We want to launch a table tennis ball launcher under our own brand, for people who train at home and for small clubs. It stands on one end of a normal 2.74 m table and serves to a player at the other end. We sell, and a contract manufacturer builds, about 12,000 a year. To hit the shelf price we need it at 45 euros ex works, adapter included, and tooling money is tight.

It takes standard 40 mm, 2.7 g balls, at least 90 in one filling, and serves 15 to 60 a minute, adjustable. Balls should clear the net and land on the far half. I want plain balls, topspin and backspin, up to about 25 turns a second at 8 m/s. It should also spread its shots by itself over at least 1.2 m of width at the far end line, and the player must be able to stop that. All settings have to be in the player's reach, at least 2.5 m from the machine. Supply is 230 V, but no mains voltage in the machine or in the player's hand.

In use it should stay within 350 x 350 mm on the table, moving parts included, and 550 mm high. Everything together, without balls, at most 2.5 kg. It lives indoors in a cupboard, so it must come apart and go together by hand. Dust from the balls builds up on whatever throws them, so people need to get at that without tools too. And children will grab it and twist it while it runs, and a ball will jam now and then. Neither may break anything.

## Design

**Where ninety balls go**

A loosely packed 40 mm ball takes about 56 cm³ (33.5 cm³ at 60 % fill), so 90 balls need 5 litres. If they sit on top, gravity feeds them and I need no lift. A straight tube on a 150 mm body has a bore of about 145 mm and would have to be 304 mm tall. On a body whose top is at 317 mm that makes 621 mm, over the 550 limit. So the hopper flares from a round 150 mm neck to a 274 mm square rim in 163 mm. The base needs the same thing upside down: a narrow neck and a wide stance. One moulding does both jobs. That saves the largest tool, which is the first answer to the 45 euros. The stack is base, core, hopper, 480 mm in all.

**Throwing and spinning**

One wheel against a fixed pad is cheapest, but the ball then rolls along the pad: at 8 m/s it always spins at 8/0.02 = 400 rad/s, or 64 turns a second, and a plain ball is impossible. Two wheels on one motor fix the spin ratio. So there are two wheels, one above and one below the ball, each with its own motor. For 25 turns a second at 8 m/s the rims must differ by 157 rad/s × 0.04 m = 6.3 m/s, so they run at 11.1 and 4.9 m/s. A 40 mm wheel straight on the spindle of a 385 motor gives 14.7 m/s at 7,000 rpm, so no gearing is needed.

The gap is 37 mm, so ball and tyres overlap by 3 mm. The 6 mm polyurethane foam tyres should press with about 8 N, an estimate to be tested. The ball stays in the nip for about 22 mm. With 5 N on average and a friction of 0.5, two wheels can do 2 × 0.5 × 5 × 0.022 = 0.11 J of work; a ball at 8 m/s holds 0.09 J. If a shot costs each wheel 0.3 J, 70 a minute take 0.35 W, and the motor gives 5.9 W at 8 mN m and 7,000 rpm.

The port is 249 mm above the table and about 0.21 m in from its edge. A level ball at 8 m/s would have its middle at 130 mm when it reaches the 152.5 mm net. Tilted up by 6 degrees it passes with its middle at about 250 mm, and lands some 2.2 m from the port after drag, on the far half. The angle is fixed; a tilt would add a joint and a fifth motor, as it must be set from the player's end.

Both motors screw to the left half of the chassis, so one moulding sets the wheel gap. The two ABS halves also form the 43 mm chute. The right half has open wheel pockets, so the wheels come out sideways. The hubs are glass-filled nylon. Each sits on a turned brass adapter with a hexagon, pressed on the knurled spindle.

**Spreading the shots**

Turning only the wheels inside a still shell would need a moving joint in the chute, and a port about 40 mm wider than its 50. So core and hopper turn together on the base. A motor that reverses needs end switches and a bridge driver. A crank needs neither: it turns one way, and its pin works in a radial slot. With the crank's shaft 39 mm from the pivot and a throw of 10.8 mm, the swing is asin(10.8/39) = 16.1 degrees each way.

About 1.5 kg with balls rests on a greased PET washer of 60 mm mean radius. At a friction of 0.2 that takes 15 N × 0.2 × 0.06 m = 0.18 N m; with cable and starting I allow 0.3. A 370 motor of 3.5 mN m through four 52:12 stages, 353:1, gives about 0.8 N m at the crank after losses of a third. That is too much for module 0.5 acetal teeth: 0.8/0.013 = 62 N on a 4.8 mm face puts about 62/(4.8 × 0.5 × 0.32) = 81 MPa on the 12-tooth pinion, above acetal's 65 or so. So the slot isn't in the base but in an acetal slip plate, held by a sprung nose that should let go at about 1 N m. At the worst point the pin then sees 1/0.0282 = 35 N, the crank 0.38 N m and the teeth half that stress. A child who twists the hopper's rim toward its lock needs only about (1 + 0.18)/0.137 = 9 N to make it slip. Backup stops at 16.3 degrees push the plate home on the next sweep.

**One ball at a time**

A stirrer over a plain hole gives no set rate. A notched disc does. Notches of 46 mm on a 42 mm radius stand 49 mm apart with five of them; with six the spacing is 42 mm and they'd run into each other. Five notches at 2.4 to 14 rpm make 12 to 70 balls a minute. At the top rate a notch moves at 62 mm/s. The ball has 4 mm of play in the 44 mm entry hole, so 65 ms, in which it drops about 20 mm, half its height.

The disc uses the same motor and gears as the swing, so one set of gear tools serves both. An acetal clutch under the disc clicks on at about 0.35 N m, so a pinched ball sees about 0.35/0.042 = 8 N. A leaning cone on the disc breaks arches, a loose funnel closes the gutter round the disc's fence, and a soft wire guard holds other balls back from the hole.

**Materials and tools**

At 12,000 a year the plastic pieces are injection moulded: ABS for shells and structure, acetal for gears, clutches and crank, nylon for the rod bushes so that the acetal rods don't turn in acetal, PP for the disc. Most are shaped to leave a plain two-part tool; chassis and shells need slides. Washer and foot pads are die cut, and the guard is bent wire.

**Power and the player's end**

A radio remote needs batteries, a second controller and approvals, so cost decides for a cable. A bought 12 V, 3 A adapter plugs into the remote. About 3.5 m of five-core cable carries a common plus and four switched returns. Limits of 1.1 A for each wheel and 0.4 A for the feed, plus 0.15 A for the swing, add up to 2.75 A. At that load 0.33 mm² cores lose about 0.7 V. The cable enters the core's rear through a strain relief and hangs slack for the swing. Four knobs set power with feed rate, swing, topspin and backspin; the first one's switch cuts all motors. So does a 5 A switch on the junction board in the core: it breaks the common plus unless a rib in the front shell presses its lever.

**Putting it together**

Each gear case is filled open side up, then closed by the floor or the deck. The launch motors are screwed to the left chassis half and the right half closes the chute; floor, rear shell and deck go on, then wheels and plugs. The ring with its slip plate is held on the floor's post by one screw. The front shell clips on last and pulls off by its port, with about 35 N by estimate, for cleaning the wheels. Base and hopper twist on by 15 degrees. A square latch keeps the base; sprung arms hold the hopper with about 0.3 N m, well below the slip plate's 1 N m, so it opens with one hand.

**Check against the brief**

- Height: 480 mm of the 550, met. With 100 balls heaped up it is about 520.
- Footprint: the base is 274 mm square and the swinging hopper sweeps about 314, both under 350. Met as drawn; the muzzle and clamp it still lacks (see below) have to fit in too.
- Mass: 2.0 kg of the 2.5, met as drawn; that leaves 0.5 kg for those two and the collar below.
- 90 balls: met, but only heaped; the top ones stand above the rim and can roll off if it's knocked. A collar on the rim, for which 70 mm of height are left, has to be worked out.
- Rate: 12 to 70 notches a minute, met as a drive range. Some notches may pass empty, above all at the slow end; to be tested.
- Far half and net: met by calculation for plain balls at 8 m/s. Spin bends the flight, so its settings are to be tested. Full backspin at 8 m/s misses: a lift coefficient of about 0.22 takes 0.6 × 0.22 × 0.00126 × 8²/0.0027 = 3.9 m/s² off gravity, so the ball flies some 2.8 m and the table ends at 2.53. Question to the buyer: is 7 m/s enough there, which lands at about 2.3 m, or is a driven tilt worth its cost?
- Spin: rim speeds suffice, but by estimate the grip falls short. Above 4.9 m/s the slower wheel adds only a fifth of the faster one's push, so full spin at 8 m/s takes 0.032 J/5 N + 0.055 J/3 N = 25 mm of nip, and there are 22. The tyres need firmer foam or a narrower gap; grip to be tested.
- Width: with a degree lost to play, 2 × 2.6 m × tan 15° = 1.39 m at the end line, where 1.2 is asked. Met. The swing stops by its own knob, and the gearing holds the aim.
- Reach of the controls: about 3.5 m of cable for at least 2.5 m, met. Mains stays in the adapter, met.
- No tools for storage or cleaning: met by layout; the forces are to be tested.
- Twisting and jams: both drives have a clutch; slip torques are to be tested. Twisted the opening way, the hopper comes out of its lock before the swing slips. About 0.3/0.137 = 2 N at the rim does it, and hopper and balls can fall, so it needs a latch like the base's. A ball may still get under the guard and make the feed click until it comes free. The wheels have no clutch: a ball stuck between them stalls their motors at 1.1 A, and how hot these get, and when the controller must cut them, has to be worked out. Pulled by one hand, the machine tips instead: 20 N × 0.137/0.48 = 6 N at the rim is enough, and it can fall off the table onto a child. So this need is missed. The base needs a hand-tightened clamp to the table's end. One that grips only the rear rim won't do, as a pull backward tips the machine about that very rim. How the clamp holds the front of the base too, where the flare gets a ledge for it and which table edges it fits have to be worked out; what the pivot screw, the twist locks and the backup stops then bear is to be tested.
- 45 euros and tooling: not costed. Parts, assembly and the tools for 26 different moulded pieces have to be priced before release, with muzzle, clamp, collar and hopper latch. The shared flare, the shared gear set, the one-way crank and the cable serve it.

One more hazard: a finger can reach the wheels through the port. The tyres are foam and a limited motor pushes with only 0.011/0.02 = 0.55 N, but a spinning wheel still stings. Any hole that lets the ball out lets fingers in, so the port needs a muzzle longer than a child's hand, to be tested with small arms and stray balls. As it stands, the port misses this. The hopper sweeps 157 mm behind the pivot, so within 350 mm a muzzle can end 193 mm in front of it, some 150 mm from the tyres. Whether that is long enough, and how the front shell holds it when a child pulls, has to be worked out.

With the front shell off both wheels are bare, so its switch cuts the motors then. How long the wheels coast is to be tested. They start again when the shell clips on, so the instructions must say to switch off first. Words alone won't prevent it: the controller must keep the motors off until the first knob has been switched off and on, and needs a way to sense the open shell switch. The model below has no muzzle, clamp or hopper latch, and can't be released without them.

design.py (build123d, millimetres) builds the pieces and their assembly, and ends with product, the parts list, where each made piece names the folder of its shop programs. Its other words: bodies: what moves as one, the first standing still; joins: how the copies of a body hold; joints: a tree, each at 0 in the pose drawn; loops: pins that close a linkage; couples: gears, screws, belts and cables; cables: drawn only; order: each copy with the way it comes from, and how far; show: about six seconds of the product at work; along: threaded on before the wire is fixed; carries: the load of its use; yearly: how many are made in a year; spec: the ratings, loads, sizes and flows of such a product; drives: what moves each axis; tools: tool points with their payload. Part 1 of 3:

FILE: design.py
"""Tabletop table tennis ball launcher: flared base, swinging core with two launch wheels, hopper with feed disc, wired remote."""
import functools
from math import acos, asin, atan2, cos, degrees, dist, hypot, pi, radians, sin, tan

from build123d import *


# Mouldings
DRAFT = 0.6  # degrees, on ribs, bosses and inner walls
SKIN = 2.4  # wall of the flares and shells
WALL = 2  # wall of the other mouldings
RIB = 1.4
PILOT, PILOT_L, CLEAR, BOSS, WELL = 2.3, 10, 3.2, 6.5, 6.4  # for 2.9 thread-forming screws: pilot, its length, clearance, boss, room for the head
BALL_D = 40

# Flare, one moulding for base and hopper. Rows: height from the neck, width, fullness (2 is a circle)
FLARE_ROWS = [(0, 150, 2), (17, 154, 2.05), (34, 160, 2.2), (51, 168, 2.45), (68, 177, 2.8),
              (85, 190, 3.3), (102, 206, 4), (119, 225, 4.8), (136, 247, 5.7), (153, 271, 6.5)]
FLARE_H = 163
BEAD_H, BEAD_OUT = 2, 1  # bead round the rim's upright band
BAND_LEAN = 0.3
NECK_R = FLARE_ROWS[0][1] / 2
PAD_T, PAD_W, PAD_R, PAD_ARC = 1, 3.2, 34, 50  # rubber strips under the rim's corners

# Twist lock; z runs from the flare's neck into the flare, and angles from the middle of a hook
LOCKS, LOCK_AT, LOCK_TURN = 4, 45, 15
RIM_R, RIM_T, RIM_GAP = 68, 2.5, (5, 30)  # the rim inside the neck, and the gaps by which the hooks enter
SPIGOT_R, HOOK_R, HOOK_W, HOOK_H, LOCK_PLAY = 67.5, 71.3, 12, 6, 0.3
DETENT_D, DETENT_CATCH, DETENT_AT, DETENT_WAY = 2.6, 1, 56, (54, 81)  # the hopper's lock: pegs on the deck, and their way along the rim
ARM_T, ARM_TOOTH, ARM_ROOT = 1.4, 57.4, 70.5  # sprung arms in the rim, which click behind those pegs
LATCH_ROOT, LATCH_TIP, LATCH_SLIT, LATCH_TOOTH, LATCH_TAB, LATCH_CATCH = 8, 32.5, 2, 3, 8.5, 1.3  # the base's lock: a square latch that drops into a gap

# Levels above the table
RING_H, RING_GAP, CORE_H = 4.5, 0.5, 148
NECK_Z = PAD_T + FLARE_H
FLOOR_Z = NECK_Z + RING_H + RING_GAP
FLOOR_TOP = FLOOR_Z + WALL
SEAM_Z = FLOOR_Z + CORE_H
DECK_H, FENCE_H, FENCE_R, COLLAR_H = 14, 35, 65, 3  # ball floor over the seam, fence round it, collar under it
DECK_Z = SEAM_Z + DECK_H

# Core shells
WAIST_R = 72
PORT_D, PORT_Z = 50, 249
BADGE_W, BADGE_H, BADGE_Z, BADGE_DEEP, BADGE_BEVEL = 60, 33, 195, 1, 1.2
PLATE_R, PLATE_EDGE, LEDGE_R = 72.2, 0.8, 66  # floor and deck, their lead-in, and the ledges that lie between them
TONGUE_T, TONGUE_L, TONGUE_END = 1, 2, 10  # lap of the upright seams
CLIP_X, CLIP_W, CLIP_T, CLIP_CATCH, CLIP_L, CLIP_BARB, CLIP_SLOPE = 68.2, 3.4, 1.5, 11, 15, 0.8, 0.7
LEDGE_PLAY, SEAM_GAP, CLIP_PLAY = 0.8, 0.5, 0.1  # room under the deck, under the hopper, and behind the barbs
SHELL_MIDDLE = Plane.XY.offset((CORE_H - LEDGE_PLAY) / 2)
SHELL_PEGS, SHELL_PEG_D, SHELL_PEG_H = [(s * 29, 63) for s in (-1, 1)], 3, 3  # on floor and deck, through the rear shell's ledges
CABLE_D, CABLE_Z, CABLE_SEAT, CABLE_SEAT_D = 5, 190, 72.6, 15  # cable entry at the rear

# Launch wheels and chute
WHEEL_D, WHEEL_W, WHEEL_GAP, TYRE_T = 40, 20, 37, 6
LAUNCH = 6  # degrees above level
NIP_Y = -27
ENTRY_Y, ENTRY_D, CHUTE_D, CHUTE_BEND = 41, 44, 43, 55
MUZZLE_D, MUZZLE_CONE, MUZZLE_L = 52, 15, 34
POCKET_D, POCKET_W, MOTOR_SEAT = 44, 11.5, 14  # wheel housings and motor faces, from the middle plane
SHOT = Vector(0, -cos(radians(LAUNCH)), sin(radians(LAUNCH)))
NIP_Z = PORT_Z - (WAIST_R + NIP_Y) * tan(radians(LAUNCH))
WHEELS = [(NIP_Y + s * (WHEEL_D + WHEEL_GAP) / 2 * SHOT.Z, NIP_Z - s * (WHEEL_D + WHEEL_GAP) / 2 * SHOT.Y) for s in (-1, 1)]  # y, z: lower, upper
BEND_Y = ENTRY_Y - CHUTE_BEND
BEND_Z = NIP_Z + (NIP_Y - BEND_Y) * tan(radians(LAUNCH)) + CHUTE_BEND / cos(radians(LAUNCH))
ADAPTER_AF, ADAPTER_HEX, ADAPTER_D, ADAPTER_L, ADAPTER_BORE = 8, 10, 5.9, 16.8, 2.38  # the bore is reamed 3/32 inch
ADAPTER_THREAD, ADAPTER_DRILL, ADAPTER_TAP, ADAPTER_DRILLED, ADAPTER_EDGE = 3, 2.5, 6, 7, 0.4
HUB_BOSS, HUB_BORE, HUB_SOCKET, HUB_END = 10, 6, 13, 6

# Chassis; x is the product's y, y the height over the floor, z runs out from the middle plane
CHASSIS_H = DECK_Z - WALL - COLLAR_H - FLOOR_TOP
FLANGE = [(-57, 0), (6, 0), (6, 26), (44.5, 26), (44.5, 0), (55, 0), (55, 45), (68, 88), (68, 138), (45, 138), (30, 134),
          (-28, 134), (-34, CHASSIS_H), (-57, CHASSIS_H), (-60, 110), (-60, 25)]
FOOT_Y, FOOT_X, FOOT_PEG_X, FOOT_W, FOOT_H, FOOT_PEG = 50, 12, 5.5, 7, 10, 3.2
EAR_X = 30  # the deck's screws beside the chute
CHASSIS_SCREWS = [(-18, 6), (38, 48), (60, 86), (8, 120), (-40, 141)]
CHASSIS_PEGS = [(26, 40), (-55, 125)]
CHASSIS_RIB_H, CHASSIS_BOSS_H = 8, 9
WINDOW, WINDOW_D = (12, 39), 10  # the launch motors' leads cross here

# Brushed motors: can, length, end cap, terminals, spindle, its length, its straight knurl, boss, its height, threads apart, thread, its depth
MOTOR_385 = dict(can=27.7, body=37.8, cap=5.5, tabs=5, shaft=2.3, shaft_l=12, knurl=2.42, boss=10, boss_h=2, apart=16, thread=2.5, deep=3)
MOTOR_370 = dict(can=24.4, body=30.8, cap=2, tabs=3.5, shaft=2, shaft_l=10.5, knurl=2.05, boss=6.4, boss_h=1.7, apart=17, thread=3, deep=3.5)

# Gear trains; x runs from the output to the motor, z from the floor or deck into the case
MODULE, PINION_TEETH, WHEEL_TEETH, SHIFT, BACKLASH = 0.5, 12, 52, 0.3, 0.1
STAGE = WHEEL_TEETH / PINION_TEETH
CENTRES = MODULE * (PINION_TEETH + WHEEL_TEETH) / 2
STAGES = 4  # 353:1
GEAR_W, OUTPUT_W, PINION_W, GEAR_STEP, GEAR_FIRST, END_PLAY = 3, 4.8, 5.5, 3.7, 2.8, 0.2
PIN_D, PIN_L, PIN_RUN, PIN_SLIP, PIN_PRESS, PIN_GRIP, PIN_WEB, PIN_VENT, PINION_BORE = 2, 14, 2.15, 2.1, 1.98, 2.3, 0.8, 1.5, 1.95
ROD_D, ROD_FLAT, ROD_L, ROD_FLAT_L, ROD_RUN, ROD_PLAY = 8, 6.8, 20.5, 12, 8.2, 0.12
ROD_BOSS, ROD_BOSS_H, ROD_BUSH, ROD_FLANGE, ROD_FLANGE_T = 15, 3.5, 11, 13, 1
ROD_SEAT = GEAR_FIRST - END_PLAY - ROD_FLANGE_T
CASE_R, CASE_WALL, CASE_T, CASE_EAR = 14.2, 1.8, 2, 8
CASE_DEEP = GEAR_FIRST + (STAGES - 2) * GEAR_STEP + PINION_W + GEAR_W + 1.5
GEAR_AXES = [(CENTRES * k, 0) for k in range(STAGES)]
SWING_TURN, SWING_EARS = 0, [(4, 20), (56, 20), (56, -20)]  # how far the motor stands out of line round the last gear, and the case's screws
FEED_TURN, FEED_EARS = -16 * 360 / WHEEL_TEETH, [(-20, 0), (40, 20), (23, -21)]

# Swing: a crank under the floor works in the radial slot of a plate, which a detent holds in the still ring
CRANK_AT, CRANK_R, CRANK_PIN, CRANK_PIN_L, CRANK_GRIP, CRANK_END = 39, 10.8, 4, 16, 7, 1.5
CRANK_ANGLE = 20 * 360 / WHEEL_TEETH
CRANK = (CRANK_AT * cos(radians(CRANK_ANGLE)), CRANK_AT * sin(radians(CRANK_ANGLE)))
SWING = degrees(asin(CRANK_R / CRANK_AT))  # each way
SLOT_W, SLOT_L = 4.2, 2 * CRANK_R + 0.6
SLIP_R, SLIP_H, SLIP_ARC, SLIP_BORE, SLIP_HUB_H = 54, 6.5, (-38, 111), 18.6, 12.7  # angles run from the slot
BOW_AT, BOW_R, BOW_L, BOW_T, BOW_ROOM = 72, 43, 58, 2.6, 3
NOSE_R, NOSE_D, NOSE_RIB_R, NOSE_RIB_D, NOSE_RIB_AT = 52.8, 6, 56, 3.4, 3.6  # the bow's nose lies between two ribs of the cup
CUP_R, CUP_DEEP = 56.4, 24
THRUST_BORE, THRUST_D, THRUST_T = 116, 126, 1
POST_D, POST_PILOT, BUSH_BORE, BUSH_D, BUSH_L, BUSH_FLANGE, BUSH_FLANGE_T = 10, 3.3, 10.2, 14, 13, 19, 1.5
POST_PLAY, POST_RIB, POST_RIB_H = 0.6, 1.6, 14
POST_L = FLOOR_Z - NECK_Z + CUP_DEEP + BUSH_FLANGE_T + POST_PLAY
STOP_AT, STOP_W, STOP_ANGLE = 46, 10, 16.3

# Feed disc, its clutch, funnel and guard; z runs from the deck
DISC_R, DISC_LIFT, DISC_H, DISC_WALL = 63.5, 1.5, 24, 1.8
NOTCHES, NOTCH_D, NOTCH_AT, NOTCH_MOUTH, VANE_WAIST = 5, 46, 42, 30, 15  # a vane is solid over its waist
STIRRER_D, STIRRER_TIP, STIRRER_OFF, STIRRER_H = 37, 10, 12.5, 100
DISC_BORE, DISC_LEDGE, FLUTES, FLUTE_D, FLUTE_AT = 30.7, 28.4, 12, 5.2, 14
CLUTCH_Z, CLUTCH_CAP, CLUTCH_FIN, CLUTCH_R = 4, 1.5, 3, 15.1
PAWLS, PAWL_R, PAWL_T, PAWL_H, PAWL_ARC, PAWL_NOSE, PAWL_NOSE_AT = 3, 12.5, 2.2, 12, 95, 4, 14.5
ROD_TOP = ROD_L - GEAR_FIRST - WALL
FUNNEL_ROW, FUNNEL_W, FUNNEL_WALL, FUNNEL_THROAT, FUNNEL_COLLAR = 6, 199, 2.2, 65.6, 14  # it ends at this row of the flare; the wall is measured level
KEY_W, KEY_H = 4, 5
GUARD_D, GUARD_W, GUARD_AT, GUARD_H, GUARD_TIP, GUARD_KNEE, GUARD_ARCH, GUARD_BEND, GUARD_NOSE = 1, 20, 81, 42, 30, 66, 82, 4.5, 8
GUARD_POSTS, GUARD_POST_D, GUARD_SEAT, GUARD_GRIP = [(75, 63), (50, 81)], 4.4, 73, 6.5

# Boards
BOARD_T = 1.6
PITCH, PIN_HOLE, SOCKET_H, SOCKET_W, PLUG_H = 2.5, 1, 7, 5.8, 9.8  # JST XH
JUNCTION, JUNCTION_AT, JUNCTION_LIFT = (34, 38), (37, -20), 6
JUNCTION_HOLES = [(12.5, 14.5), (-12.5, -14.5)]
JUNCTION_CABLE = (-4, 13)
JUNCTION_MOTORS = [(10, 2), (10, -9), (-8, 2), (-2, -9)]  # swing, feed, upper wheel, lower wheel
SWITCH, SWITCH_AT = (19.8, 10.2, 6.4), (2, -20.1)  # cuts the motors when the front shell is off
SWITCH_LEVER, SWITCH_PUSH = 1.8, 5  # the pressed lever's height over the case, and where the shell's rib meets it, from its middle
SWITCH_PINS = [(SWITCH_AT[0] + 7.5 * k, SWITCH_AT[1] + SWITCH[1] / 2 + 1) for k in (-1, 0, 1)]
CONTROL = (40, 115)
CONTROL_HOLES = [(-11, 52), (0, -52)]
CONTROL_CABLE = (-12.5, 17)
BENT_PINS = 2  # a side-entry header's pins stand this far behind it

# Remote
REMOTE_AT = (231, -158)
REMOTE_W, REMOTE_L, REMOTE_H, REMOTE_WAIST, REMOTE_CORNER, REMOTE_EDGE = 64, 120, 30, 52, 4, 1
REMOTE_SPLIT = 10
REMOTE_SCREWS = [(x, y) for x in (-23.5, 23.5) for y in (-51, 51)]
KNOBS = [(0, 35 - 24 * k) for k in range(4)]  # power and feed, swing, topspin, backspin
KNOB_D, KNOB_TOP, KNOB_H, KNOB_FLUTES, KNOB_SEAT, KNOB_BORE = 17, 15, 14, 12, 6.3, 5.8
KNOB_TURN, TICKS, TICK_AT, TICK = 300, 7, 10.5, (2, 0.6, 0.3)  # ticks round each knob: length, width, depth
LAMP_AT, LAMP_D, LAMP_LIFT, LAMP_LEADS = (-15, 44), 3, 8, 2.54
POT_W, POT_FRONT, POT_BUSH, POT_BUSH_L, POT_SHAFT, POT_L, POT_SPLINES, POT_SPLIT = 9.5, 10, 7, 5, 6, 15, 18, 7
POT_PINS = [(k * 2.5, -7.5) for k in (-1, 0, 1)]
POT_SWITCH_PINS = [(k * 2.5, 6.5) for k in (-1, 1)]
POT_LUGS = [(k * 4.8, 0) for k in (-1, 1)]
POT_HOLE, POT_SLOT = 1.1, (1.3, 2.4)
CONTROL_TOP = REMOTE_H - WALL - POT_FRONT
JACK_X, JACK_FRONT, JACK_AXIS, JACK_HOLE, JACK_PIN = 12.5, 13.7, 6.5, 7.2, 2.45  # socket for a 5.5 x 2.5 barrel plug
JACK_Y = REMOTE_L / 2 - WALL - 0.3 - JACK_FRONT
JACK_TABS, JACK_SLOT = [(0, 0, 0), (0, 6, 0), (4.7, 3, 90)], (3, 1)  # centre pin, sleeve, switch: x, y, turn
BOOT_D, BOOT_NECK, BOOT_SQUEEZE, BOOT_TIP, BOOT_L, BOOT_FLANGE = 11, 8, 0.5, 7, 14, 2.5
ANCHOR_Y, ANCHOR_W, TIE_W, TIE_T, TIE_HEAD = 54, 13, 2.5, 1, (5, 3.6, 4.7)  # a tie round the cable bears on a slotted wall
DC_PLUG_L = 30

# Mains adapter
BRICK, BRICK_AT, MAINS_PLUG_AT = (50, 100, 32), (-287, 76), (-212, -20)

UP = (Align.CENTER, Align.CENTER, Align.MIN)
FLIP = Rotation(180, 0, 0)


def lean(height, angle=DRAFT):
    return abs(height) * tan(radians(angle))


def polar(r, angle):
    return r * cos(radians(angle)), r * sin(radians(angle))


def peg(places, d, z0, z1, mode=Mode.ADD, draft=DRAFT):
    """Bosses or cored holes, d across at z0 and narrowing toward z1."""
    with Locations(*[Location((*at, z0), (0 if z1 > z0 else 180, 0, 0)) for at in places]):
        Cone(d / 2, d / 2 - lean(z1 - z0, draft), abs(z1 - z0), align=UP, mode=mode)


def bore(places, d, z0, z1, mode=Mode.SUBTRACT):
    """Pin holes and seats, without draft."""
    with Locations(*[(*at, min(z0, z1)) for at in places]):
        Cylinder(d / 2, abs(z1 - z0), align=UP, mode=mode)


def pilot(places, z0, z1, d=PILOT):
    """Deep pilot holes, from their mouths at z0."""
    peg(places, d + 0.1, z0, z1, Mode.SUBTRACT)
    lead_in(places, d, z0, 1 if z1 > z0 else -1)


def lead_in(places, d, z, way, size=0.4):
    """Chamfers the mouths of holes at z; way is +1 where the holes run upward."""
    peg(places, d + 2 * size, z, z + way * (size + 0.1), Mode.SUBTRACT, draft=45)


def rib(a, b, z0, z1, thick=RIB, mode=Mode.ADD):
    with BuildSketch(Plane.XY.offset(z0)) as root:
        with Locations(Location(((a[0] + b[0]) / 2, (a[1] + b[1]) / 2), degrees(atan2(b[1] - a[1], b[0] - a[0])))):
            Rectangle(dist(a, b), thick)
    extrude(root.sketch, amount=z1 - z0, taper=DRAFT, mode=mode)


def strap(a, b, width, mode=Mode.ADD):
    """In a sketch, a slot with its ends' centres at a and b."""
    SlotCenterPoint(((a[0] + b[0]) / 2, (a[1] + b[1]) / 2), b, width, mode=mode)


def sector(inner, outer, start, end):
    """Part of a ring, between two angles."""
    with BuildSketch() as shape:
        Polygon((0, 0), *(polar(2 * outer, angle) for angle in (start, (start + end) / 2, end)), align=None)
        Circle(outer, mode=Mode.INTERSECT)
        Circle(inner, mode=Mode.SUBTRACT)
    return shape.sketch


def turned(*points, mode=Mode.ADD):
    """Revolves a profile of (radius, z) about z."""
    with BuildSketch(Plane.XZ) as profile:
        Polygon(*points, align=None)
    revolve(profile.sketch, Axis.Z, mode=mode)


# ---------------------------------------------------------------- base and hopper

def flare_section(z, width, fullness):
    angles = [pi / 2 + 2 * pi * k / 64 for k in range(64)]
    radii = [width / 2 / (abs(cos(a)) ** fullness + abs(sin(a)) ** fullness) ** (1 / fullness) for a in angles]
    outline = Edge.make_spline([Vector(r * cos(a), r * sin(a), z) for r, a in zip(radii, angles)], periodic=True, parameters=list(range(65)))
    return Face(Wire([outline]))


@functools.cache
def flare_skin():
    z, width, full = FLARE_ROWS[-1]
    band, bead = width + 2 * BAND_LEAN, width + 2 * (BAND_LEAN + BEAD_OUT)
    with BuildPart() as skin:
        loft([flare_section(*row) for row in FLARE_ROWS])
        loft([flare_section(z, width, full), flare_section(FLARE_H - BEAD_H - 0.5, band, full), flare_section(FLARE_H - BEAD_H, bead, full),
              flare_section(FLARE_H, bead + 0.2, full)], ruled=True)
    return skin.part


@functools.cache
def flare_room():
    z, width, full = FLARE_ROWS[-1]
    slopes = [(b[1] - a[1]) / 2 / (b[0] - a[0]) for a, b in zip(FLARE_ROWS[:1] + FLARE_ROWS, FLARE_ROWS[1:])]
    rows = [(h, w - 2 * SKIN * hypot(1, slope), n) for (h, w, n), slope in zip(FLARE_ROWS, slopes)] + [(z + 0.8, width - 2 * SKIN, full)]
    with BuildPart() as room:
        loft([flare_section(*row) for row in rows])
        loft([flare_section(*rows[-1]), flare_section(FLARE_H, width - 2 * SKIN + 2 * BAND_LEAN, full)], ruled=True)
    return room.part


def flare_rim():
    """The hooks enter only by the rim's four gaps. As the hopper, two sprung arms hold it against the stops with about 0.3 N m."""
    arm = RIM_R + DETENT_CATCH + LOCK_PLAY
    tooth = arm + 0.1 - RIM_R
    with BuildPart() as rim:
        with BuildSketch() as plan:
            Circle(NECK_R - SKIN / 2)
            Circle(RIM_R, mode=Mode.SUBTRACT)
            with PolarLocations(0, LOCKS, LOCK_AT):
                add([sector(SPIGOT_R, NECK_R, *RIM_GAP), sector(SPIGOT_R, arm, *DETENT_WAY)], mode=Mode.SUBTRACT)
            with PolarLocations(0, 2, LOCK_AT):
                add([sector(SPIGOT_R, NECK_R, DETENT_WAY[0], DETENT_AT), sector(arm + ARM_T, NECK_R, DETENT_WAY[0], ARM_ROOT)], mode=Mode.SUBTRACT)
            with PolarLocations(RIM_R, 2, LOCK_AT + ARM_TOOTH):
                Polygon((0, 0), (tooth, -tooth), (tooth, tooth), align=None)
        extrude(plan.sketch, amount=RIM_T)
    return rim.part


def make_flare():
    with BuildPart() as flare:
        add(flare_skin())
        add(flare_room(), mode=Mode.SUBTRACT)
        add(flare_rim())
    return flare.part


def make_foot_pad():
    with BuildPart() as pad:
        with BuildSketch():
            with BuildLine():
                arc = CenterArc((-PAD_R, 0), PAD_R, -PAD_ARC / 2, PAD_ARC, mode=Mode.PRIVATE)
            SlotArc(arc, PAD_W)
        extrude(amount=PAD_T, dir=(0, 0, 1))
    return pad.part


def lock_hooks(foot):
    """On the spigot, four blocks that reach over the rim; foot is the face that they stand on. What the window leaves of each is the rim's stop."""
    with BuildPart() as hooks:
        with BuildSketch(Plane.XY.offset(foot)) as roots:
            with PolarLocations(0, LOCKS, LOCK_AT):
                with Locations((SPIGOT_R - 1.5, 0.5 - HOOK_W / 2)):
                    Rectangle(HOOK_R - SPIGOT_R + 1.5, HOOK_W + WALL, align=Align.MIN)
        extrude(roots.sketch, amount=HOOK_H - foot, taper=DRAFT)
    return hooks.part


def lock_windows(outer):
    """The room for the rim under the hooks, with a ramp at its mouth; it is open behind, so that a plain mould forms it."""
    mouth, end, top = 0.5 - HOOK_W / 2, HOOK_W / 2 + LOCK_PLAY, RIM_T + LOCK_PLAY
    with BuildPart() as window:
        with BuildSketch(Plane.YZ.offset(SPIGOT_R - WALL)):
            Polygon((mouth - 0.15, -RING_H - 1), (end + 0.15, -RING_H - 1), (end, top), (mouth + 2, top), (mouth, top + 0.8), align=None)
        extrude(amount=outer - SPIGOT_R + WALL)
    with BuildPart() as windows:
        with PolarLocations(0, LOCKS, LOCK_AT):
            add(window.part)
        peg([(0, 0)], 2 * (SPIGOT_R - 0.2), HOOK_H, -RING_H - 1, Mode.SUBTRACT)
    return windows.part


def latch_gap(start, z0, z1):
    """A gap that frees the ring's latch from the spigot, from the angle start to past its tip."""
    with BuildPart() as gap:
        with BuildSketch(Plane.XY.offset(z0)) as plan:
            add(sector(SPIGOT_R - WALL - 0.8, HOOK_R + 0.4, LOCK_AT + start, LOCK_AT + LATCH_TIP + LATCH_SLIT))
        extrude(plan.sketch, amount=z1 - z0, taper=DRAFT)
    return gap.part


def latch_window():
    return latch_gap(LATCH_ROOT, -RING_H - 1, 0)


def latch_end():
    """The tooth, with a ramp for the way in and a square flank against the gap's end; and the tab that a thumb presses from inside the base."""
    flank, reach = LOCK_AT + RIM_GAP[1] - 0.3, RIM_R + LATCH_CATCH
    with BuildPart() as end:
        with BuildSketch(Plane.XZ.rotated((0, 0, flank - LATCH_TOOTH))) as tooth:
            Polygon((SPIGOT_R - 1, 0), (reach, 0), (reach, RIM_T), (SPIGOT_R - 1, HOOK_H + 1), align=None)
        revolve(tooth.sketch, Axis.Z, LATCH_TOOTH)
        with BuildSketch(Plane.XY.offset(HOOK_H)) as tab:
            add(sector(SPIGOT_R - WALL + 0.1, SPIGOT_R - 0.1, LOCK_AT + LATCH_TIP - LATCH_TAB, LOCK_AT + LATCH_TIP - 0.1))
        extrude(tab.sketch, amount=CUP_DEEP - HOOK_H, taper=DRAFT)
    return end.part


def make_swivel_ring():
    """z = 0 sits on the base's neck. Only the band shows. Its lock turns up to four stops, and the latch keeps it there against any twist."""
    under, bottom, track, ribs = RING_H - WALL, WALL - CUP_DEEP, RING_H + RING_GAP - THRUST_T, BUSH_L - CUP_DEEP
    cup = CUP_R - lean(RING_H - bottom, 1)
    stop = STOP_ANGLE + degrees((STOP_W + WALL) / 2 / STOP_AT)
    nose_ribs = [polar(NOSE_RIB_R, CRANK_ANGLE + BOW_AT + s * NOSE_RIB_AT) for s in (-1, 1)]
    with BuildPart() as ring:
        turned((BUSH_D / 2, -CUP_DEEP), (cup + WALL, -CUP_DEEP), (CUP_R + WALL, under),
               (SPIGOT_R - WALL - 0.1, under), (SPIGOT_R - WALL + 0.1, -HOOK_H - 1), (SPIGOT_R - 0.7, -HOOK_H - 1), (SPIGOT_R - 0.1, -HOOK_H - 0.4), (SPIGOT_R, under),
               (NECK_R - SKIN, under), (NECK_R - SKIN + 0.1, 0), (NECK_R - 0.1, 0), (NECK_R, RING_H),
               (CUP_R, RING_H), (cup, bottom), (BUSH_D / 2 + WALL + 0.2, bottom), (BUSH_D / 2 + WALL, ribs), (BUSH_D / 2 - lean(BUSH_L), ribs))
        lead_in([(0, 0)], BUSH_D, -CUP_DEEP, 1)
        turned((THRUST_BORE / 2 - 0.3, track), (THRUST_D / 2 + 0.3, track), (THRUST_D / 2 + 0.5, RING_H), (THRUST_BORE / 2 - 0.5, RING_H), mode=Mode.SUBTRACT)
        with Locations(FLIP):
            add(lock_hooks(-under))
            add(lock_windows(HOOK_R + 0.4), mode=Mode.SUBTRACT)
            add(latch_window(), mode=Mode.SUBTRACT)
            add(latch_gap(LATCH_TIP, HOOK_H + 2, 0), mode=Mode.SUBTRACT)
            add(latch_end())
        for k in range(LOCKS):
            rib(polar(CUP_R + 1, LOCK_AT + k * 360 / LOCKS), polar(SPIGOT_R - 1, LOCK_AT + k * 360 / LOCKS), under, -HOOK_H)
        peg(nose_ribs, NOSE_RIB_D, bottom, bottom + SLIP_H)
        peg(nose_ribs, NOSE_RIB_D - 2 * lean(SLIP_H), bottom + SLIP_H, bottom + SLIP_H + 2, draft=30)
        for turn in (180 - stop, 180 + stop, -90):
            rib(polar(SLIP_BORE / 2 + 2 * WALL, CRANK_ANGLE + turn), polar(cup + 1, CRANK_ANGLE + turn), bottom, ribs - 0.5, POST_RIB)
        for turn in (180 - stop, 180 + stop):  # backup stops
            rib(polar(STOP_AT - 5, CRANK_ANGLE + turn), polar(cup + 1, CRANK_ANGLE + turn), bottom, -2, WALL + 0.4)
    return ring.part


def slip_slot():
    """The crank pin's slot, with a wide lead-in."""
    with BuildPart() as slot:
        for width, deep, draft in ((SLOT_W + lean(SLIP_H), SLIP_H, DRAFT), (SLOT_W + 1.8, 1, 45)):
            with BuildSketch(Plane.XY.offset(SLIP_H)) as plan:
                strap((CRANK_AT - SLOT_L / 2, 0), (CRANK_AT + SLOT_L / 2, 0), width)
            extrude(plan.sketch, amount=-deep, taper=draft)
    return slot.part


def make_slip_plate():
    """The swing's overload clutch. It lies in the cup, round the boss; at about 1 N m its nose springs over a rib, and the next sweep
    against a backup stop clicks it home again. A pin that misses the slot lands on its top, so the ring then stands 5 mm proud."""
    hub, bow, window = SLIP_BORE + 2 * WALL, Location((0, 0), BOW_AT), BOW_R - (BOW_T + BOW_ROOM) / 2
    with BuildPart() as plate:
        with BuildSketch(Plane.XY.offset(SLIP_H)) as plan:
            add(sector(SLIP_BORE / 2 + 1, SLIP_R, *SLIP_ARC))
            with Locations(bow * Pos(BOW_R + BOW_T / 2, 0)):
                Rectangle(SLIP_R, 2 * SLIP_R, align=(Align.MIN, Align.CENTER), mode=Mode.SUBTRACT)
            with Locations(bow * Pos(window, 0)):
                SlotOverall(BOW_L, BOW_ROOM, rotation=90, mode=Mode.SUBTRACT)
        extrude(plan.sketch, amount=-SLIP_H, taper=DRAFT)
        with BuildSketch() as pockets:
            add(sector(hub / 2 - WALL - 0.5, SLIP_R, *SLIP_ARC))
            offset(amount=-WALL, kind=Kind.INTERSECTION)
            with Locations(bow * Pos(window, 0)):
                SlotOverall(BOW_L + 2 * WALL, BOW_ROOM + 2 * WALL, rotation=90, mode=Mode.SUBTRACT)
            with Locations(bow * Pos(window - WALL, 0)):
                Rectangle(SLIP_R, 2 * SLIP_R, align=(Align.MIN, Align.CENTER), mode=Mode.SUBTRACT)
            strap((CRANK_AT - SLOT_L / 2, 0), (SLIP_R, 0), SLOT_W + 2 * WALL, Mode.SUBTRACT)
            strap((0, 0), (SLIP_R, 0), RIB, Mode.SUBTRACT)
        extrude(pockets.sketch, amount=SLIP_H - WALL, taper=DRAFT, mode=Mode.SUBTRACT)
        for end in (0, SLIP_HUB_H):
            peg([(0, 0)], hub, SLIP_H, end)
        peg([(0, 0)], SLIP_BORE, 0, SLIP_HUB_H, Mode.SUBTRACT)
        lead_in([(0, 0)], SLIP_BORE, 0, 1)
        rib(polar(BOW_R, BOW_AT), polar(NOSE_R, BOW_AT), SLIP_H, 0, BOW_T)
        peg([polar(NOSE_R, BOW_AT)], NOSE_D, SLIP_H, 0)
        peg([polar(NOSE_R, BOW_AT)], NOSE_D - 3.6, 0, SLIP_H, Mode.SUBTRACT)
        add(slip_slot(), mode=Mode.SUBTRACT)
    return plate.part


def make_pivot_bush():
    """Pressed into the ring from below, up to its flange at z = 0."""
    r, inner = BUSH_D / 2 + 0.04, BUSH_BORE / 2
    with BuildPart() as bush:
        turned((inner, -BUSH_FLANGE_T), (BUSH_FLANGE / 2, -BUSH_FLANGE_T), (BUSH_FLANGE / 2, 0), (r, 0), (r - lean(BUSH_L - 0.6), BUSH_L - 0.6), (r - 0.35, BUSH_L),
               (inner + 0.35, BUSH_L), (inner + lean(BUSH_L + 1), BUSH_L - 0.5))
    return bush.part


def make_thrust_washer():
    with BuildPart() as washer:
        Cylinder(THRUST_D / 2, THRUST_T, align=UP)
        bore([(0, 0)], THRUST_BORE, 0, THRUST_T)
    return washer.part


# ---------------------------------------------------------------- gear trains

def gear_section(teeth, shift, z, start=0.0):
    """Involute teeth, 20 degrees; the first stands start pitches from +x."""
    pitch = MODULE * teeth / 2
    base, tip, root = pitch * cos(radians(20)), pitch + MODULE * (1 + shift), pitch - MODULE * (1.25 - shift)
    involute = lambda r: tan(acos(base / r)) - acos(base / r)
    thick = MODULE * (pi / 2 + 2 * shift * tan(radians(20))) - BACKLASH / 2
    half = lambda r: degrees(thick / 2 / pitch + involute(pitch) - involute(max(r, base)))
    flank = [max(root, base), (max(root, base) + tip) / 2, tip]
    edges = []
    for k in range(teeth):
        at = (k + start) * 360 / teeth
        spot = lambda r, side, at=at: Vector(*polar(r, at + side * half(r)), z)
        edges += [Edge.make_three_point_arc(*(spot(r, side) for r in flank)) for side in (-1, 1)]
        edges += [Edge.make_line(spot(tip, -1), spot(tip, 1)), Edge.make_line(spot(root, 1), spot(root, -1, at + 360 / teeth))]
        if root < base:
            edges += [Edge.make_line(spot(root, side), spot(base, side)) for side in (-1, 1)]
    return Face(Wire(edges))


def gear_level(k):
    """Where the pinion of the k-th cluster gear from the output begins."""
    return GEAR_FIRST + (k - 1) * GEAR_STEP


def motor_axis(turn):
    """Turned by whole teeth round the last gear; x points away from that gear."""
    return Location((*GEAR_AXES[-1], 0), (0, 0, turn)) * Pos(CENTRES, 0)


def make_motor_pinion():
    with BuildPart() as pinion:
        extrude(gear_section(PINION_TEETH, SHIFT, 0), PINION_W, dir=(0, 0, 1))
        bore([(0, 0)], PINION_BORE, 0, PINION_W)
        lead_in([(0, 0)], PINION_BORE, PINION_W, -1, 0.3)
    return pinion.part


def make_cluster_gear():
    with BuildPart() as gear:
        extrude(gear_section(PINION_TEETH, SHIFT, 0), PINION_W, dir=(0, 0, 1))
        extrude(gear_section(WHEEL_TEETH, -SHIFT, PINION_W, 0.5), GEAR_W, dir=(0, 0, 1))
        bore([(0, 0)], PIN_RUN, 0, PINION_W + GEAR_W)
        lead_in([(0, 0)], PIN_RUN, PINION_W + GEAR_W, -1, 0.3)
    return gear.part


def rod_end(play, shoulder, way, mode=Mode.SUBTRACT):
    """The rod's end, with its flat toward +x; or with play the socket for it."""
    d = ROD_D - 2 * lean(ROD_L - ROD_FLAT_L) + play
    with BuildSketch(Plane.XY.offset(shoulder)) as section:
        Circle(d / 2)
        with Locations((ROD_FLAT + play - d / 2, 0)):
            Rectangle(d, d, align=(Align.MIN, Align.CENTER), mode=Mode.SUBTRACT)
    extrude(section.sketch, amount=way * ROD_FLAT_L, taper=DRAFT, mode=mode)


def make_output_gear():
    """The last wheel, with the flatted rod that takes the disc's clutch or the crank."""
    with BuildPart() as gear:
        peg([(0, 0)], ROD_D, 0, ROD_FLAT_L - ROD_L)
        rod_end(-0.02, ROD_FLAT_L - ROD_L, -1, Mode.ADD)
        chamfer(gear.faces().sort_by(Axis.Z)[0].edges(), 0.4)
        extrude(gear_section(WHEEL_TEETH, -SHIFT, 0, 0.5), OUTPUT_W, dir=(0, 0, 1))
        turned((6.2, 0), (10.6, 0), (10.3, OUTPUT_W - WALL), (6.5, OUTPUT_W - WALL), mode=Mode.SUBTRACT)  # cored web
        bore([(0, 0)], PIN_RUN, 0, OUTPUT_W)
        pilot([(0, 0)], -ROD_L, -PIN_WEB)
        bore([(0, 0)], PIN_VENT, -PIN_WEB, 0)
        lead_in([(0, 0)], PIN_RUN, OUTPUT_W, -1, 0.3)
    return gear.part


def pin_foot(k):
    """Each pin is shut in between the case and the floor or deck; the first ends in the output gear."""
    return gear_level(k) + PINION_W + GEAR_W + END_PLAY + PIN_GRIP - PIN_L if k else GEAR_FIRST + END_PLAY


def pin_boss_cores():
    """The long bosses are cored from the case's back."""
    back = CASE_DEEP + CASE_T
    with BuildPart() as cores:
        for k, at in enumerate(GEAR_AXES):
            if back - pin_foot(k) - PIN_L > WALL:
                peg([at], 2.5, back, pin_foot(k) + PIN_L + PIN_WEB)
    return cores.part


def case_outline(turn, r):
    """In a sketch: round the gears, and on to the motor."""
    strap(GEAR_AXES[0], GEAR_AXES[-1], 2 * r)
    strap(GEAR_AXES[-1], tuple((motor_axis(turn) * Pos(-4, 0)).position)[:2], 2 * r)
    if turn:
        fillet(vertices().sort_by_distance((2 * CENTRES, -r))[0], CASE_R + 2 * CASE_WALL - r + 1)


def gear_case(turn, ears):
    """A tray that carries the motor and the gears' pins; its rim lies on the floor or the deck at z = 0."""
    motor, *motor_screws = [tuple((motor_axis(turn) * Pos(0, s * MOTOR_370["apart"] / 2)).position)[:2] for s in (0, -1, 1)]
    with BuildPart() as case:
        with BuildSketch(Plane.XY.offset(CASE_DEEP)) as outside:
            case_outline(turn, CASE_R + CASE_WALL)
        extrude(outside.sketch, amount=-CASE_DEEP, taper=0.7)
        with BuildSketch() as inside:
            case_outline(turn, CASE_R + lean(CASE_DEEP))
        extrude(inside.sketch, amount=CASE_DEEP, taper=DRAFT, mode=Mode.SUBTRACT)
        with BuildSketch(Plane.XY.offset(CASE_DEEP)) as back:
            case_outline(turn, CASE_R + CASE_WALL)
            for x, y in ears:
                strap((max(x, 0), 0), (x, y), CASE_EAR)
        extrude(back.sketch, amount=CASE_T, taper=-1)
        for k, at in enumerate(GEAR_AXES):
            tip = END_PLAY + (gear_level(k) + PINION_W + GEAR_W if k else GEAR_FIRST + OUTPUT_W)
            peg([at], 4.6, CASE_DEEP, tip)
            bore([at], PIN_PRESS, tip, pin_foot(k) + PIN_L)
            lead_in([at], PIN_PRESS, tip, 1, 0.3)
        add(pin_boss_cores(), mode=Mode.SUBTRACT)
        bore([motor], MOTOR_370["boss"] + 0.1, CASE_DEEP, CASE_DEEP + CASE_T)
        lead_in([motor], MOTOR_370["boss"] + 0.1, CASE_DEEP + CASE_T, -1)
        bore(motor_screws + ears, CLEAR, CASE_DEEP, CASE_DEEP + CASE_T)
    return case.part


def make_feed_case():
    return gear_case(FEED_TURN, FEED_EARS)


def make_swing_case():
    return gear_case(SWING_TURN, SWING_EARS)


def gear_seats(ears):
    """On the floor or the deck: a seat for the rod's bush and for each pin, and the case's screw bosses."""
    peg([(0, 0)], ROD_BOSS, 0, ROD_SEAT)
    peg([(0, 0)], ROD_BOSS, -WALL, -WALL - ROD_BOSS_H)
    peg([(0, 0)], ROD_BUSH, ROD_SEAT, -WALL - ROD_BOSS_H, Mode.SUBTRACT)
    lead_in([(0, 0)], ROD_BUSH, ROD_SEAT, -1, 0.3)
    for k, at in enumerate(GEAR_AXES[1:], 1):
        peg([at], 5.2, 0, gear_level(k) - END_PLAY)
        bore([at], PIN_SLIP, pin_foot(k) - END_PLAY, gear_level(k))
        peg([at], PIN_VENT, gear_level(k), 0, Mode.SUBTRACT)
        lead_in([at], PIN_SLIP, gear_level(k) - END_PLAY, -1, 0.3)
    peg(ears, BOSS, 0, CASE_DEEP)
    pilot(ears, CASE_DEEP, CASE_DEEP - PILOT_L)
    peg(ears, CLEAR, -WALL, CASE_DEEP - PILOT_L, Mode.SUBTRACT)


def make_rod_bush():
    """Pressed in up to its flange at z = 0, on which the output gear runs."""
    r, long = ROD_BUSH / 2 + 0.04, ROD_SEAT + WALL + ROD_BOSS_H
    with BuildPart() as bush:
        turned((0, ROD_FLANGE_T), (ROD_FLANGE / 2, ROD_FLANGE_T), (ROD_FLANGE / 2, 0), (r, 0), (r - lean(long - 0.6), 0.6 - long), (r - 0.35, -long), (0, -long))
        peg([(0, 0)], ROD_RUN, ROD_FLANGE_T, -long, Mode.SUBTRACT)
        lead_in([(0, 0)], ROD_RUN, ROD_FLANGE_T, -1, 0.3)
    return bush.part


def make_crank():
    high = CRANK_END + ROD_FLAT_L
    with BuildPart() as crank:
        peg([(0, 0)], ROD_D + 2 * WALL + 0.4, 0, high)
        peg([(CRANK_R, 0)], CRANK_PIN + 2 * WALL, 0, CRANK_GRIP + CRANK_END)  # the pin is shut in between this cap and the ring
        rib((ROD_D / 2, 0), (CRANK_R, 0), 0, CRANK_GRIP, 2 * WALL)
        rod_end(ROD_PLAY, high, -1)
        lead_in([(0, 0)], ROD_D - 0.1, high, -1)
        bore([(0, 0)], CLEAR, 0, CRANK_END)
        bore([(CRANK_R, 0)], CRANK_PIN - 0.08, 0, CRANK_GRIP)
        lead_in([(CRANK_R, 0)], CRANK_PIN - 0.08, 0, 1)
    return crank.part


# ---------------------------------------------------------------- floor, chassis and deck

FEET = [(s * FOOT_X, t * FOOT_Y) for s in (-1, 1) for t in (-1, 1)]
DECK_SCREWS = [(s * x, y) for s in (-1, 1) for x, y in ((FOOT_X, -FOOT_Y), (EAR_X, ENTRY_Y))]
JUNCTION_SCREWS = [(JUNCTION_AT[0] + x, JUNCTION_AT[1] + y) for x, y in JUNCTION_HOLES]


def make_core_floor():
    """z = 0 is the underside, which slides on the thrust washer."""
    shoulder = BUSH_L + 3 - POST_L
    with BuildPart() as floor:
        Cylinder(PLATE_R, WALL, align=UP)
        chamfer(floor.edges().group_by(Axis.Z)[-1], PLATE_EDGE)
        turned((0, 0), (BUSH_D / 2 + lean(shoulder), 0), (BUSH_D / 2, shoulder), (POST_D / 2 + lean(POST_L + shoulder - 0.6), shoulder),
               (POST_D / 2, 0.6 - POST_L), (POST_D / 2 - 0.6, -POST_L), (0, -POST_L))  # pivot post
        peg([(0, 0)], BUSH_D - 2 * WALL, WALL, shoulder + WALL, Mode.SUBTRACT)
        pilot([(0, 0)], -POST_L, shoulder + WALL, POST_PILOT)
        for turn in (-130, -65, 0, 65, 130):
            rib(polar(BUSH_D / 2 - 1, CRANK_ANGLE + 180 + turn), polar(STOP_AT, CRANK_ANGLE + 180 + turn), 0, -POST_RIB_H, POST_RIB)
        rib(*(polar(STOP_AT, CRANK_ANGLE + 180 + s * degrees(STOP_W / 2 / STOP_AT)) for s in (-1, 1)), 0, -POST_RIB_H, WALL)  # backup stop
        with Locations((*CRANK, WALL)):
            gear_seats(SWING_EARS)
        peg(JUNCTION_SCREWS, BOSS, WALL, WALL + JUNCTION_LIFT)
        pilot(JUNCTION_SCREWS, WALL + JUNCTION_LIFT, 0)
        peg([(s * FOOT_PEG_X, t * FOOT_Y) for s in (-1, 1) for t in (-1, 1)], FOOT_PEG, WALL, WALL + 3, draft=3)
        bore(FEET, CLEAR, 0, WALL)
        peg(SHELL_PEGS, SHELL_PEG_D, WALL, WALL + SHELL_PEG_H, draft=3)
        rib((-FOOT_X - 7, -FOOT_Y), (-LEDGE_R + 4, -8), WALL, WALL + 5)
        rib((-LEDGE_R + 4, 0), (-BUSH_D / 2, 0), WALL, WALL + 5)
    return floor.part


def duct(grow, past=0):
    """Half of the ball's way and of both wheel pockets, grown by a wall; past lengthens its open ends."""
    r, mouth = CHUTE_D / 2 + grow, MUZZLE_D / 2 + grow
    nip, bend = (NIP_Y, NIP_Z - FLOOR_TOP), (BEND_Y, BEND_Z - FLOOR_TOP)
    with BuildPart() as way:
        with BuildLine() as path:
            drop = Line((ENTRY_Y, CHASSIS_H + past), (ENTRY_Y, bend[1]))
            curve = JernArc(drop @ 1, (0, -1), CHUTE_BEND, -90 - LAUNCH)
            Line(curve @ 1, nip)
        with BuildSketch(Plane((ENTRY_Y, CHASSIS_H + past, 0), x_dir=(1, 0, 0), z_dir=(0, -1, 0))):
            Circle(r)
        sweep(path=path.wire())
        with BuildSketch(Plane((*nip, 0), x_dir=(SHOT.Y, SHOT.Z, 0), z_dir=(0, 0, 1))):
            Polygon((0, 0), (MUZZLE_L + past, 0), (MUZZLE_L + past, mouth), (MUZZLE_CONE, mouth), (0, r), align=None)
        revolve(axis=Axis((*nip, 0), (SHOT.Y, SHOT.Z, 0)))
        split(bisect_by=Plane.XY)
        peg([(y, z - FLOOR_TOP) for y, z in WHEELS], POCKET_D + 2 * grow, 0, POCKET_W + grow * (MOTOR_SEAT - POCKET_W) / WALL, draft=1)
    return way.part


def chassis_blocks():
    """Screw blocks at the ends: (place along the floor, end face, way into the block, screw, peg or core hole)."""
    return [(-FOOT_Y, 0, 1, FOOT_X, FOOT_PEG_X), (FOOT_Y, 0, 1, FOOT_X, FOOT_PEG_X),
            (-FOOT_Y, CHASSIS_H, -1, FOOT_X, FOOT_PEG_X), (ENTRY_Y, CHASSIS_H, -1, EAR_X, EAR_X - 4.7)]


def chassis_pins():
    """The upright holes in the blocks, which side cores form."""
    with BuildPart() as pins:
        for y, end, way, screw, hole in chassis_blocks():
            with Locations(Location((y, end, 0), (-90 * way, 0, 0))):
                bore([(0, -way * screw)], PILOT, 0, FOOT_H, Mode.ADD)
                bore([(0, -way * hole)], FOOT_PEG + 0.2, 0, FOOT_H, Mode.ADD)
    return pins.part


@functools.cache
def chassis_half():
    with BuildPart() as half:
        with BuildSketch() as flange:
            Polygon(*FLANGE, align=None)
            fillet([v for v in flange.vertices() if 0 < v.Y < CHASSIS_H], 3)
            with Locations(WINDOW):
                Circle(WINDOW_D / 2, mode=Mode.SUBTRACT)
        extrude(amount=WALL, dir=(0, 0, 1))
        add(duct(WALL))
        for y, end, way, screw, hole in chassis_blocks():
            rib((y, end - way), (y, end + way * FOOT_H), 0, screw + 4, FOOT_W)
        for y, low, high in ((FOOT_Y, FOOT_H - 1, 92), (-FOOT_Y, FOOT_H - 1, 25), (-FOOT_Y, 96, CHASSIS_H - FOOT_H + 1)):
            rib((y, low), (y, high), 0, CHASSIS_RIB_H)
        Box(200, CHASSIS_H, 100, align=(Align.CENTER, Align.MIN, Align.MIN), mode=Mode.INTERSECT)
        add(duct(0, 8), mode=Mode.SUBTRACT)
        add(chassis_pins(), mode=Mode.SUBTRACT)
    return half.part


def wheel_ways():
    with BuildPart() as ways:
        peg([(y, z - FLOOR_TOP) for y, z in WHEELS], POCKET_D + 0.4, 0, CHUTE_D / 2 + 2 * WALL, draft=1)
    return ways.part


def make_right_chassis():
    """Its wheel pockets are open, so that wheels and launch motors are changed with only the shells off."""
    with BuildPart() as half:
        add(chassis_half())
        add(wheel_ways(), mode=Mode.SUBTRACT)
        bore(CHASSIS_SCREWS, CLEAR, 0, WALL)
        bore(CHASSIS_PEGS, FOOT_PEG + 0.2, 0, WALL)
    return half.part


def make_left_chassis():
    """Carries both launch motors, so that one moulding sets the gap between the wheels."""
    axes = [(y, z - FLOOR_TOP) for y, z in WHEELS]
    with BuildPart() as half:
        add(chassis_half())
        peg(CHASSIS_SCREWS, BOSS, WALL, CHASSIS_BOSS_H)
        bore(CHASSIS_SCREWS, PILOT, 0, CHASSIS_BOSS_H)
        lead_in(CHASSIS_SCREWS, PILOT, 0, 1)
        peg(CHASSIS_PEGS, FOOT_PEG, 0, -WALL - 0.5, draft=3)
        bore(axes, MOTOR_385["boss"] + 0.1, POCKET_W, MOTOR_SEAT)
        lead_in(axes, MOTOR_385["boss"] + 0.1, MOTOR_SEAT, -1)
        bore([(y, z + s * MOTOR_385["apart"] / 2) for y, z in axes for s in (-1, 1)], MOTOR_385["thread"] + 0.3, POCKET_W, MOTOR_SEAT)
        mirror(about=Plane.XY, mode=Mode.REPLACE)
    return half.part


def make_deck():
    """z = 0 is the seam: the hopper's rim lies on the flange. The fence is higher than a ball's middle, so it keeps the balls over the notches."""
    top, under, inner = DECK_H + FENCE_H, DECK_H - WALL, SPIGOT_R - WALL
    with BuildPart() as deck:
        turned((0, under), (inner - lean(DECK_H), under), (inner, -WALL), (PLATE_R - PLATE_EDGE, -WALL), (PLATE_R, PLATE_EDGE - WALL), (PLATE_R, 0),
               (SPIGOT_R, 0), (SPIGOT_R - lean(top), top), (FENCE_R + lean(FENCE_H), top), (FENCE_R, DECK_H), (0, DECK_H))
        add(lock_hooks(0))
        add(lock_windows(PLATE_R + 1), mode=Mode.SUBTRACT)
        peg([polar(RIM_R + DETENT_CATCH - DETENT_D / 2, LOCK_AT + DETENT_AT + k * 360 / LOCKS) for k in range(LOCKS)], DETENT_D, 0, RIM_T + 1)
        peg(SHELL_PEGS, SHELL_PEG_D, -WALL, -WALL - LEDGE_PLAY - SHELL_PEG_H, draft=3)
        rib((0, -FENCE_R + 1), (0, -RIM_R), top, top - KEY_H - 1, KEY_W + 0.4, Mode.SUBTRACT)  # for the funnel's key
        peg([(0, ENTRY_Y)], CHUTE_D + 2 * WALL, under, under - COLLAR_H)
        peg(DECK_SCREWS, WELL + 2 * WALL, under, under - COLLAR_H)
        peg([(s * FOOT_PEG_X, -FOOT_Y) for s in (-1, 1)], FOOT_PEG + 0.05, under, under - COLLAR_H - 3)
        peg([(0, ENTRY_Y)], ENTRY_D, DECK_H, under - COLLAR_H, Mode.SUBTRACT, draft=degrees(atan2(ENTRY_D - CHUTE_D, 2 * (WALL + COLLAR_H))))
        lead_in([(0, ENTRY_Y)], ENTRY_D - 0.2, DECK_H, -1, 1)
        peg(DECK_SCREWS, WELL, DECK_H, DECK_H - COLLAR_H, Mode.SUBTRACT)
        bore(DECK_SCREWS, CLEAR, under - COLLAR_H, DECK_H)
        with Locations(Pos(0, 0, under) * FLIP):
            gear_seats(FEED_EARS)
        for start, angle in ((18, 150), (22.5, 180), (18, 215), (27, 315)):
            rib(polar(start, angle), polar(inner + 0.5, angle), under, under - 6)
    return deck.part


# ---------------------------------------------------------------- core shells

def shell_side(inset):
    """The waisted side, from the bottom to the top, inset from the outer face."""
    return [(NECK_R - inset, 0), (WAIST_R - inset, CORE_H / 2), (NECK_R - inset, CORE_H)]


def shell_body(inset):
    with BuildPart() as body:
        with BuildSketch(Plane.XZ):
            with BuildLine():
                side = ThreePointArc(*shell_side(inset))
                Polyline(side @ 1, (0, CORE_H), (0, 0), side @ 0)
            make_face()
        revolve(axis=Axis.Z)
    return body.part


def seam_strips(outer, inner, end, length):
    """Strips along both upright seams, between two insets, from the parting toward +y."""
    with BuildPart() as strips:
        with BuildSketch(Plane.XZ):
            with BuildLine():
                a, b = ThreePointArc(*shell_side(outer)), ThreePointArc(*shell_side(inner))
                Line(a @ 0, b @ 0)
                Line(a @ 1, b @ 1)
            make_face()
            with Locations((0, CORE_H / 2)):
                Rectangle(3 * NECK_R, CORE_H - 2 * end, mode=Mode.INTERSECT)
        extrude(amount=length, dir=(0, 1, 0))
        mirror(about=Plane.YZ)
    return strips.part


def shell_half(side):
    """The half toward side * y. Its lower ledge stands on the floor; the upper one and the top edge keep room for what the mouldings stray."""
    with BuildPart() as half:
        add(shell_body(0))
        add(shell_body(SKIN), mode=Mode.SUBTRACT)
        for face, way in ((WALL, 1), (CORE_H - WALL - LEDGE_PLAY, -1)):
            turned((LEDGE_R, face), (NECK_R - SKIN, face), (NECK_R - SKIN, face + way * WALL), (LEDGE_R, face + way * (WALL - 0.3)))
        split(bisect_by=Plane.XZ, keep=Keep.BOTTOM if side > 0 else Keep.TOP)
        split(bisect_by=Plane.XY.offset(CORE_H - SEAM_GAP), keep=Keep.BOTTOM)
    return half.part

def shell_clips():
    """Four arms just inside the ledges. Their barbs drop into notches of the rear shell, and are sloped: a pull of about 35 N at the port opens the core."""
    face = 2 * WALL + 0.1
    with BuildPart() as clips:
        with BuildSketch(Plane.YZ.offset(CLIP_X)):
            Polygon((-35, face - 1), (0, face - 1), (0, face), (CLIP_CATCH, face), (CLIP_CATCH + CLIP_SLOPE, face - CLIP_BARB), (CLIP_CATCH + 1.5, face - CLIP_BARB),
                    (CLIP_L, face + 0.4), (CLIP_L, face + CLIP_T), (-35, face + CLIP_T + lean(CLIP_L + 35)), align=None)
        extrude(amount=CLIP_W, both=True)
        with BuildSketch():
            with Locations(Location((CLIP_X, CLIP_L), 180)):
                Polygon((-CLIP_W / 2, 0), (CLIP_W / 2, 0), (CLIP_W / 2 + lean(60), 60), (-CLIP_W / 2 - lean(60), 60), align=None)
        extrude(amount=10, mode=Mode.INTERSECT)
        mirror(about=Plane.YZ)
        mirror(about=SHELL_MIDDLE)
        add(shell_body(SKIN / 2), mode=Mode.INTERSECT)
    return clips.part


def switch_rib():
    """Presses the lever of the switch on the junction board while the front shell is on."""
    with BuildPart() as push:
        with BuildSketch(Plane.XZ.offset(SWITCH[1] / 2 + SWITCH_LEVER - SWITCH_AT[1] - JUNCTION_AT[1])):
            with Locations((JUNCTION_AT[0] + SWITCH_AT[0] + SWITCH_PUSH, WALL + JUNCTION_LIFT + BOARD_T + SWITCH[2] / 2)):
                Rectangle(RIB, 5)
        extrude(amount=25, taper=-DRAFT)
        add(shell_body(SKIN / 2), mode=Mode.INTERSECT)
    return push.part


def clip_notches():
    with BuildPart() as notches:
        with Locations((CLIP_X + CLIP_W / 2 + 0.2, CLIP_CATCH - CLIP_PLAY, WALL - 1)):
            Box(8, CLIP_L - CLIP_CATCH + 0.8, WALL + 1.1, align=(Align.MAX, Align.MIN, Align.MIN))
        mirror(about=Plane.YZ)
        mirror(about=SHELL_MIDDLE)
    return notches.part


def peg_holes():
    with BuildPart() as holes:
        bore(SHELL_PEGS, SHELL_PEG_D + 0.2, WALL, 2 * WALL, Mode.ADD)
        peg(SHELL_PEGS, SHELL_PEG_D + 1, WALL, WALL + 0.5, draft=45)
        mirror(about=SHELL_MIDDLE)
    return holes.part


def port_plug():
    with BuildPart() as port:
        with Locations(Location((0, -WAIST_R, PORT_Z - FLOOR_Z), (-90, 0, 0))):
            peg([(0, 0)], PORT_D + 2 * lean(5, 1), -5, 10, draft=1)
    return port.part


def badge_oval(inset, flat=None):
    """The badge field's bevelled edge, inset from the shell's face; or the same oval in a plane at y = -flat."""
    less, points = inset * BADGE_BEVEL / BADGE_DEEP, []
    for k in range(32):
        x, z = (BADGE_W / 2 - less) * cos(k * pi / 16), BADGE_Z - FLOOR_Z + (BADGE_H / 2 - less) * sin(k * pi / 16)
        r = WAIST_R + (NECK_R - WAIST_R) * (2 * z / CORE_H - 1) ** 2 - inset
        points.append(Vector(x, -(flat or (r ** 2 - x ** 2) ** 0.5), z))
    return Wire([Edge.make_spline(points, periodic=True, parameters=list(range(33)))])


def make_front_shell():
    with BuildPart() as badge:
        add(Solid.make_loft([badge_oval(-0.5, NECK_R + 5), badge_oval(-0.5), badge_oval(SKIN), badge_oval(SKIN, WAIST_R - 15)], ruled=True))
        add(shell_body(BADGE_DEEP), mode=Mode.SUBTRACT)
    with BuildPart() as shell:
        add(shell_half(-1))
        add(port_plug(), mode=Mode.SUBTRACT)
        add(badge.part, mode=Mode.SUBTRACT)
        add(seam_strips(SKIN - TONGUE_T, SKIN, TONGUE_END, TONGUE_L))
        add(shell_clips())
        add(switch_rib())
    return shell.part


def cable_entry():
    """A flat seat and a hole of 10 x 9, for a strain relief bushing."""
    with BuildPart() as entry:
        with BuildSketch(Plane.XZ.offset(-CABLE_SEAT)):
            with Locations((0, CABLE_Z - FLOOR_Z)):
                Circle(5)
                Rectangle(12, 9, mode=Mode.INTERSECT)
        extrude(amount=4)
        with Locations(Location((0, CABLE_SEAT, CABLE_Z - FLOOR_Z), (-90, 0, 0))):
            peg([(0, 0)], CABLE_SEAT_D + 1, 4, 0, draft=7)
    return entry.part


def make_rear_shell():
    """Pegged to floor and deck, so that it takes a pull on the cable, and stays when the front shell is off."""
    with BuildPart() as shell:
        add(shell_half(1))
        add(seam_strips(SKIN - TONGUE_T - 0.2, SKIN + 1, TONGUE_END - 0.3, TONGUE_L + 0.2), mode=Mode.SUBTRACT)
        add(clip_notches(), mode=Mode.SUBTRACT)
        add(peg_holes(), mode=Mode.SUBTRACT)
        add(cable_entry(), mode=Mode.SUBTRACT)
    return shell.part


# ---------------------------------------------------------------- feed disc and wheels

def disc_plan(inset, mouth):
    """In a sketch: the disc's outline, inset. The first notch lies toward +x."""
    Circle(DISC_R - inset)
    with PolarLocations(NOTCH_AT, NOTCHES):
        Circle(NOTCH_D / 2 + inset, mode=Mode.SUBTRACT)
        Rectangle(NOTCH_D, mouth, align=(Align.MIN, Align.CENTER), mode=Mode.SUBTRACT)


def disc_hollow():
    """The cores of the vanes' heads and roots, the fluted bore with its ledge, and the stirrer's inside."""
    ceiling, tip = DISC_H - WALL, STIRRER_TIP / 2 - 3
    with BuildPart() as hollow:
        with BuildSketch(Plane.XY.offset(DISC_LIFT)) as vanes:
            disc_plan(DISC_WALL, NOTCH_MOUTH + 10)
            Circle(FLUTE_AT + FLUTE_D / 2 + WALL, mode=Mode.SUBTRACT)
            with PolarLocations(NOTCH_AT * cos(pi / NOTCHES), NOTCHES, 180 / NOTCHES):
                Rectangle(VANE_WAIST, VANE_WAIST, mode=Mode.SUBTRACT)
        extrude(vanes.sketch, amount=ceiling - DISC_LIFT, taper=DRAFT)
        peg([(0, 0)], DISC_BORE, DISC_LIFT, ceiling)
        peg([(0, 0)], DISC_BORE + 2, DISC_LIFT, DISC_LIFT + 1.1, draft=45)
        peg([polar(FLUTE_AT, k * 360 / FLUTES - PAWL_ARC) for k in range(FLUTES)], FLUTE_D, DISC_LIFT, CLUTCH_Z + PAWL_H + 1)
        with BuildSketch(Plane.XY.offset(ceiling)) as foot:
            Circle(DISC_LEDGE / 2)
        with BuildSketch(Plane.XY.offset(STIRRER_H + tip)) as head:
            with Locations(polar(STIRRER_OFF - 1.2, 180 / NOTCHES)):
                Circle(tip)
        loft([foot.sketch, head.sketch])
    return hollow.part
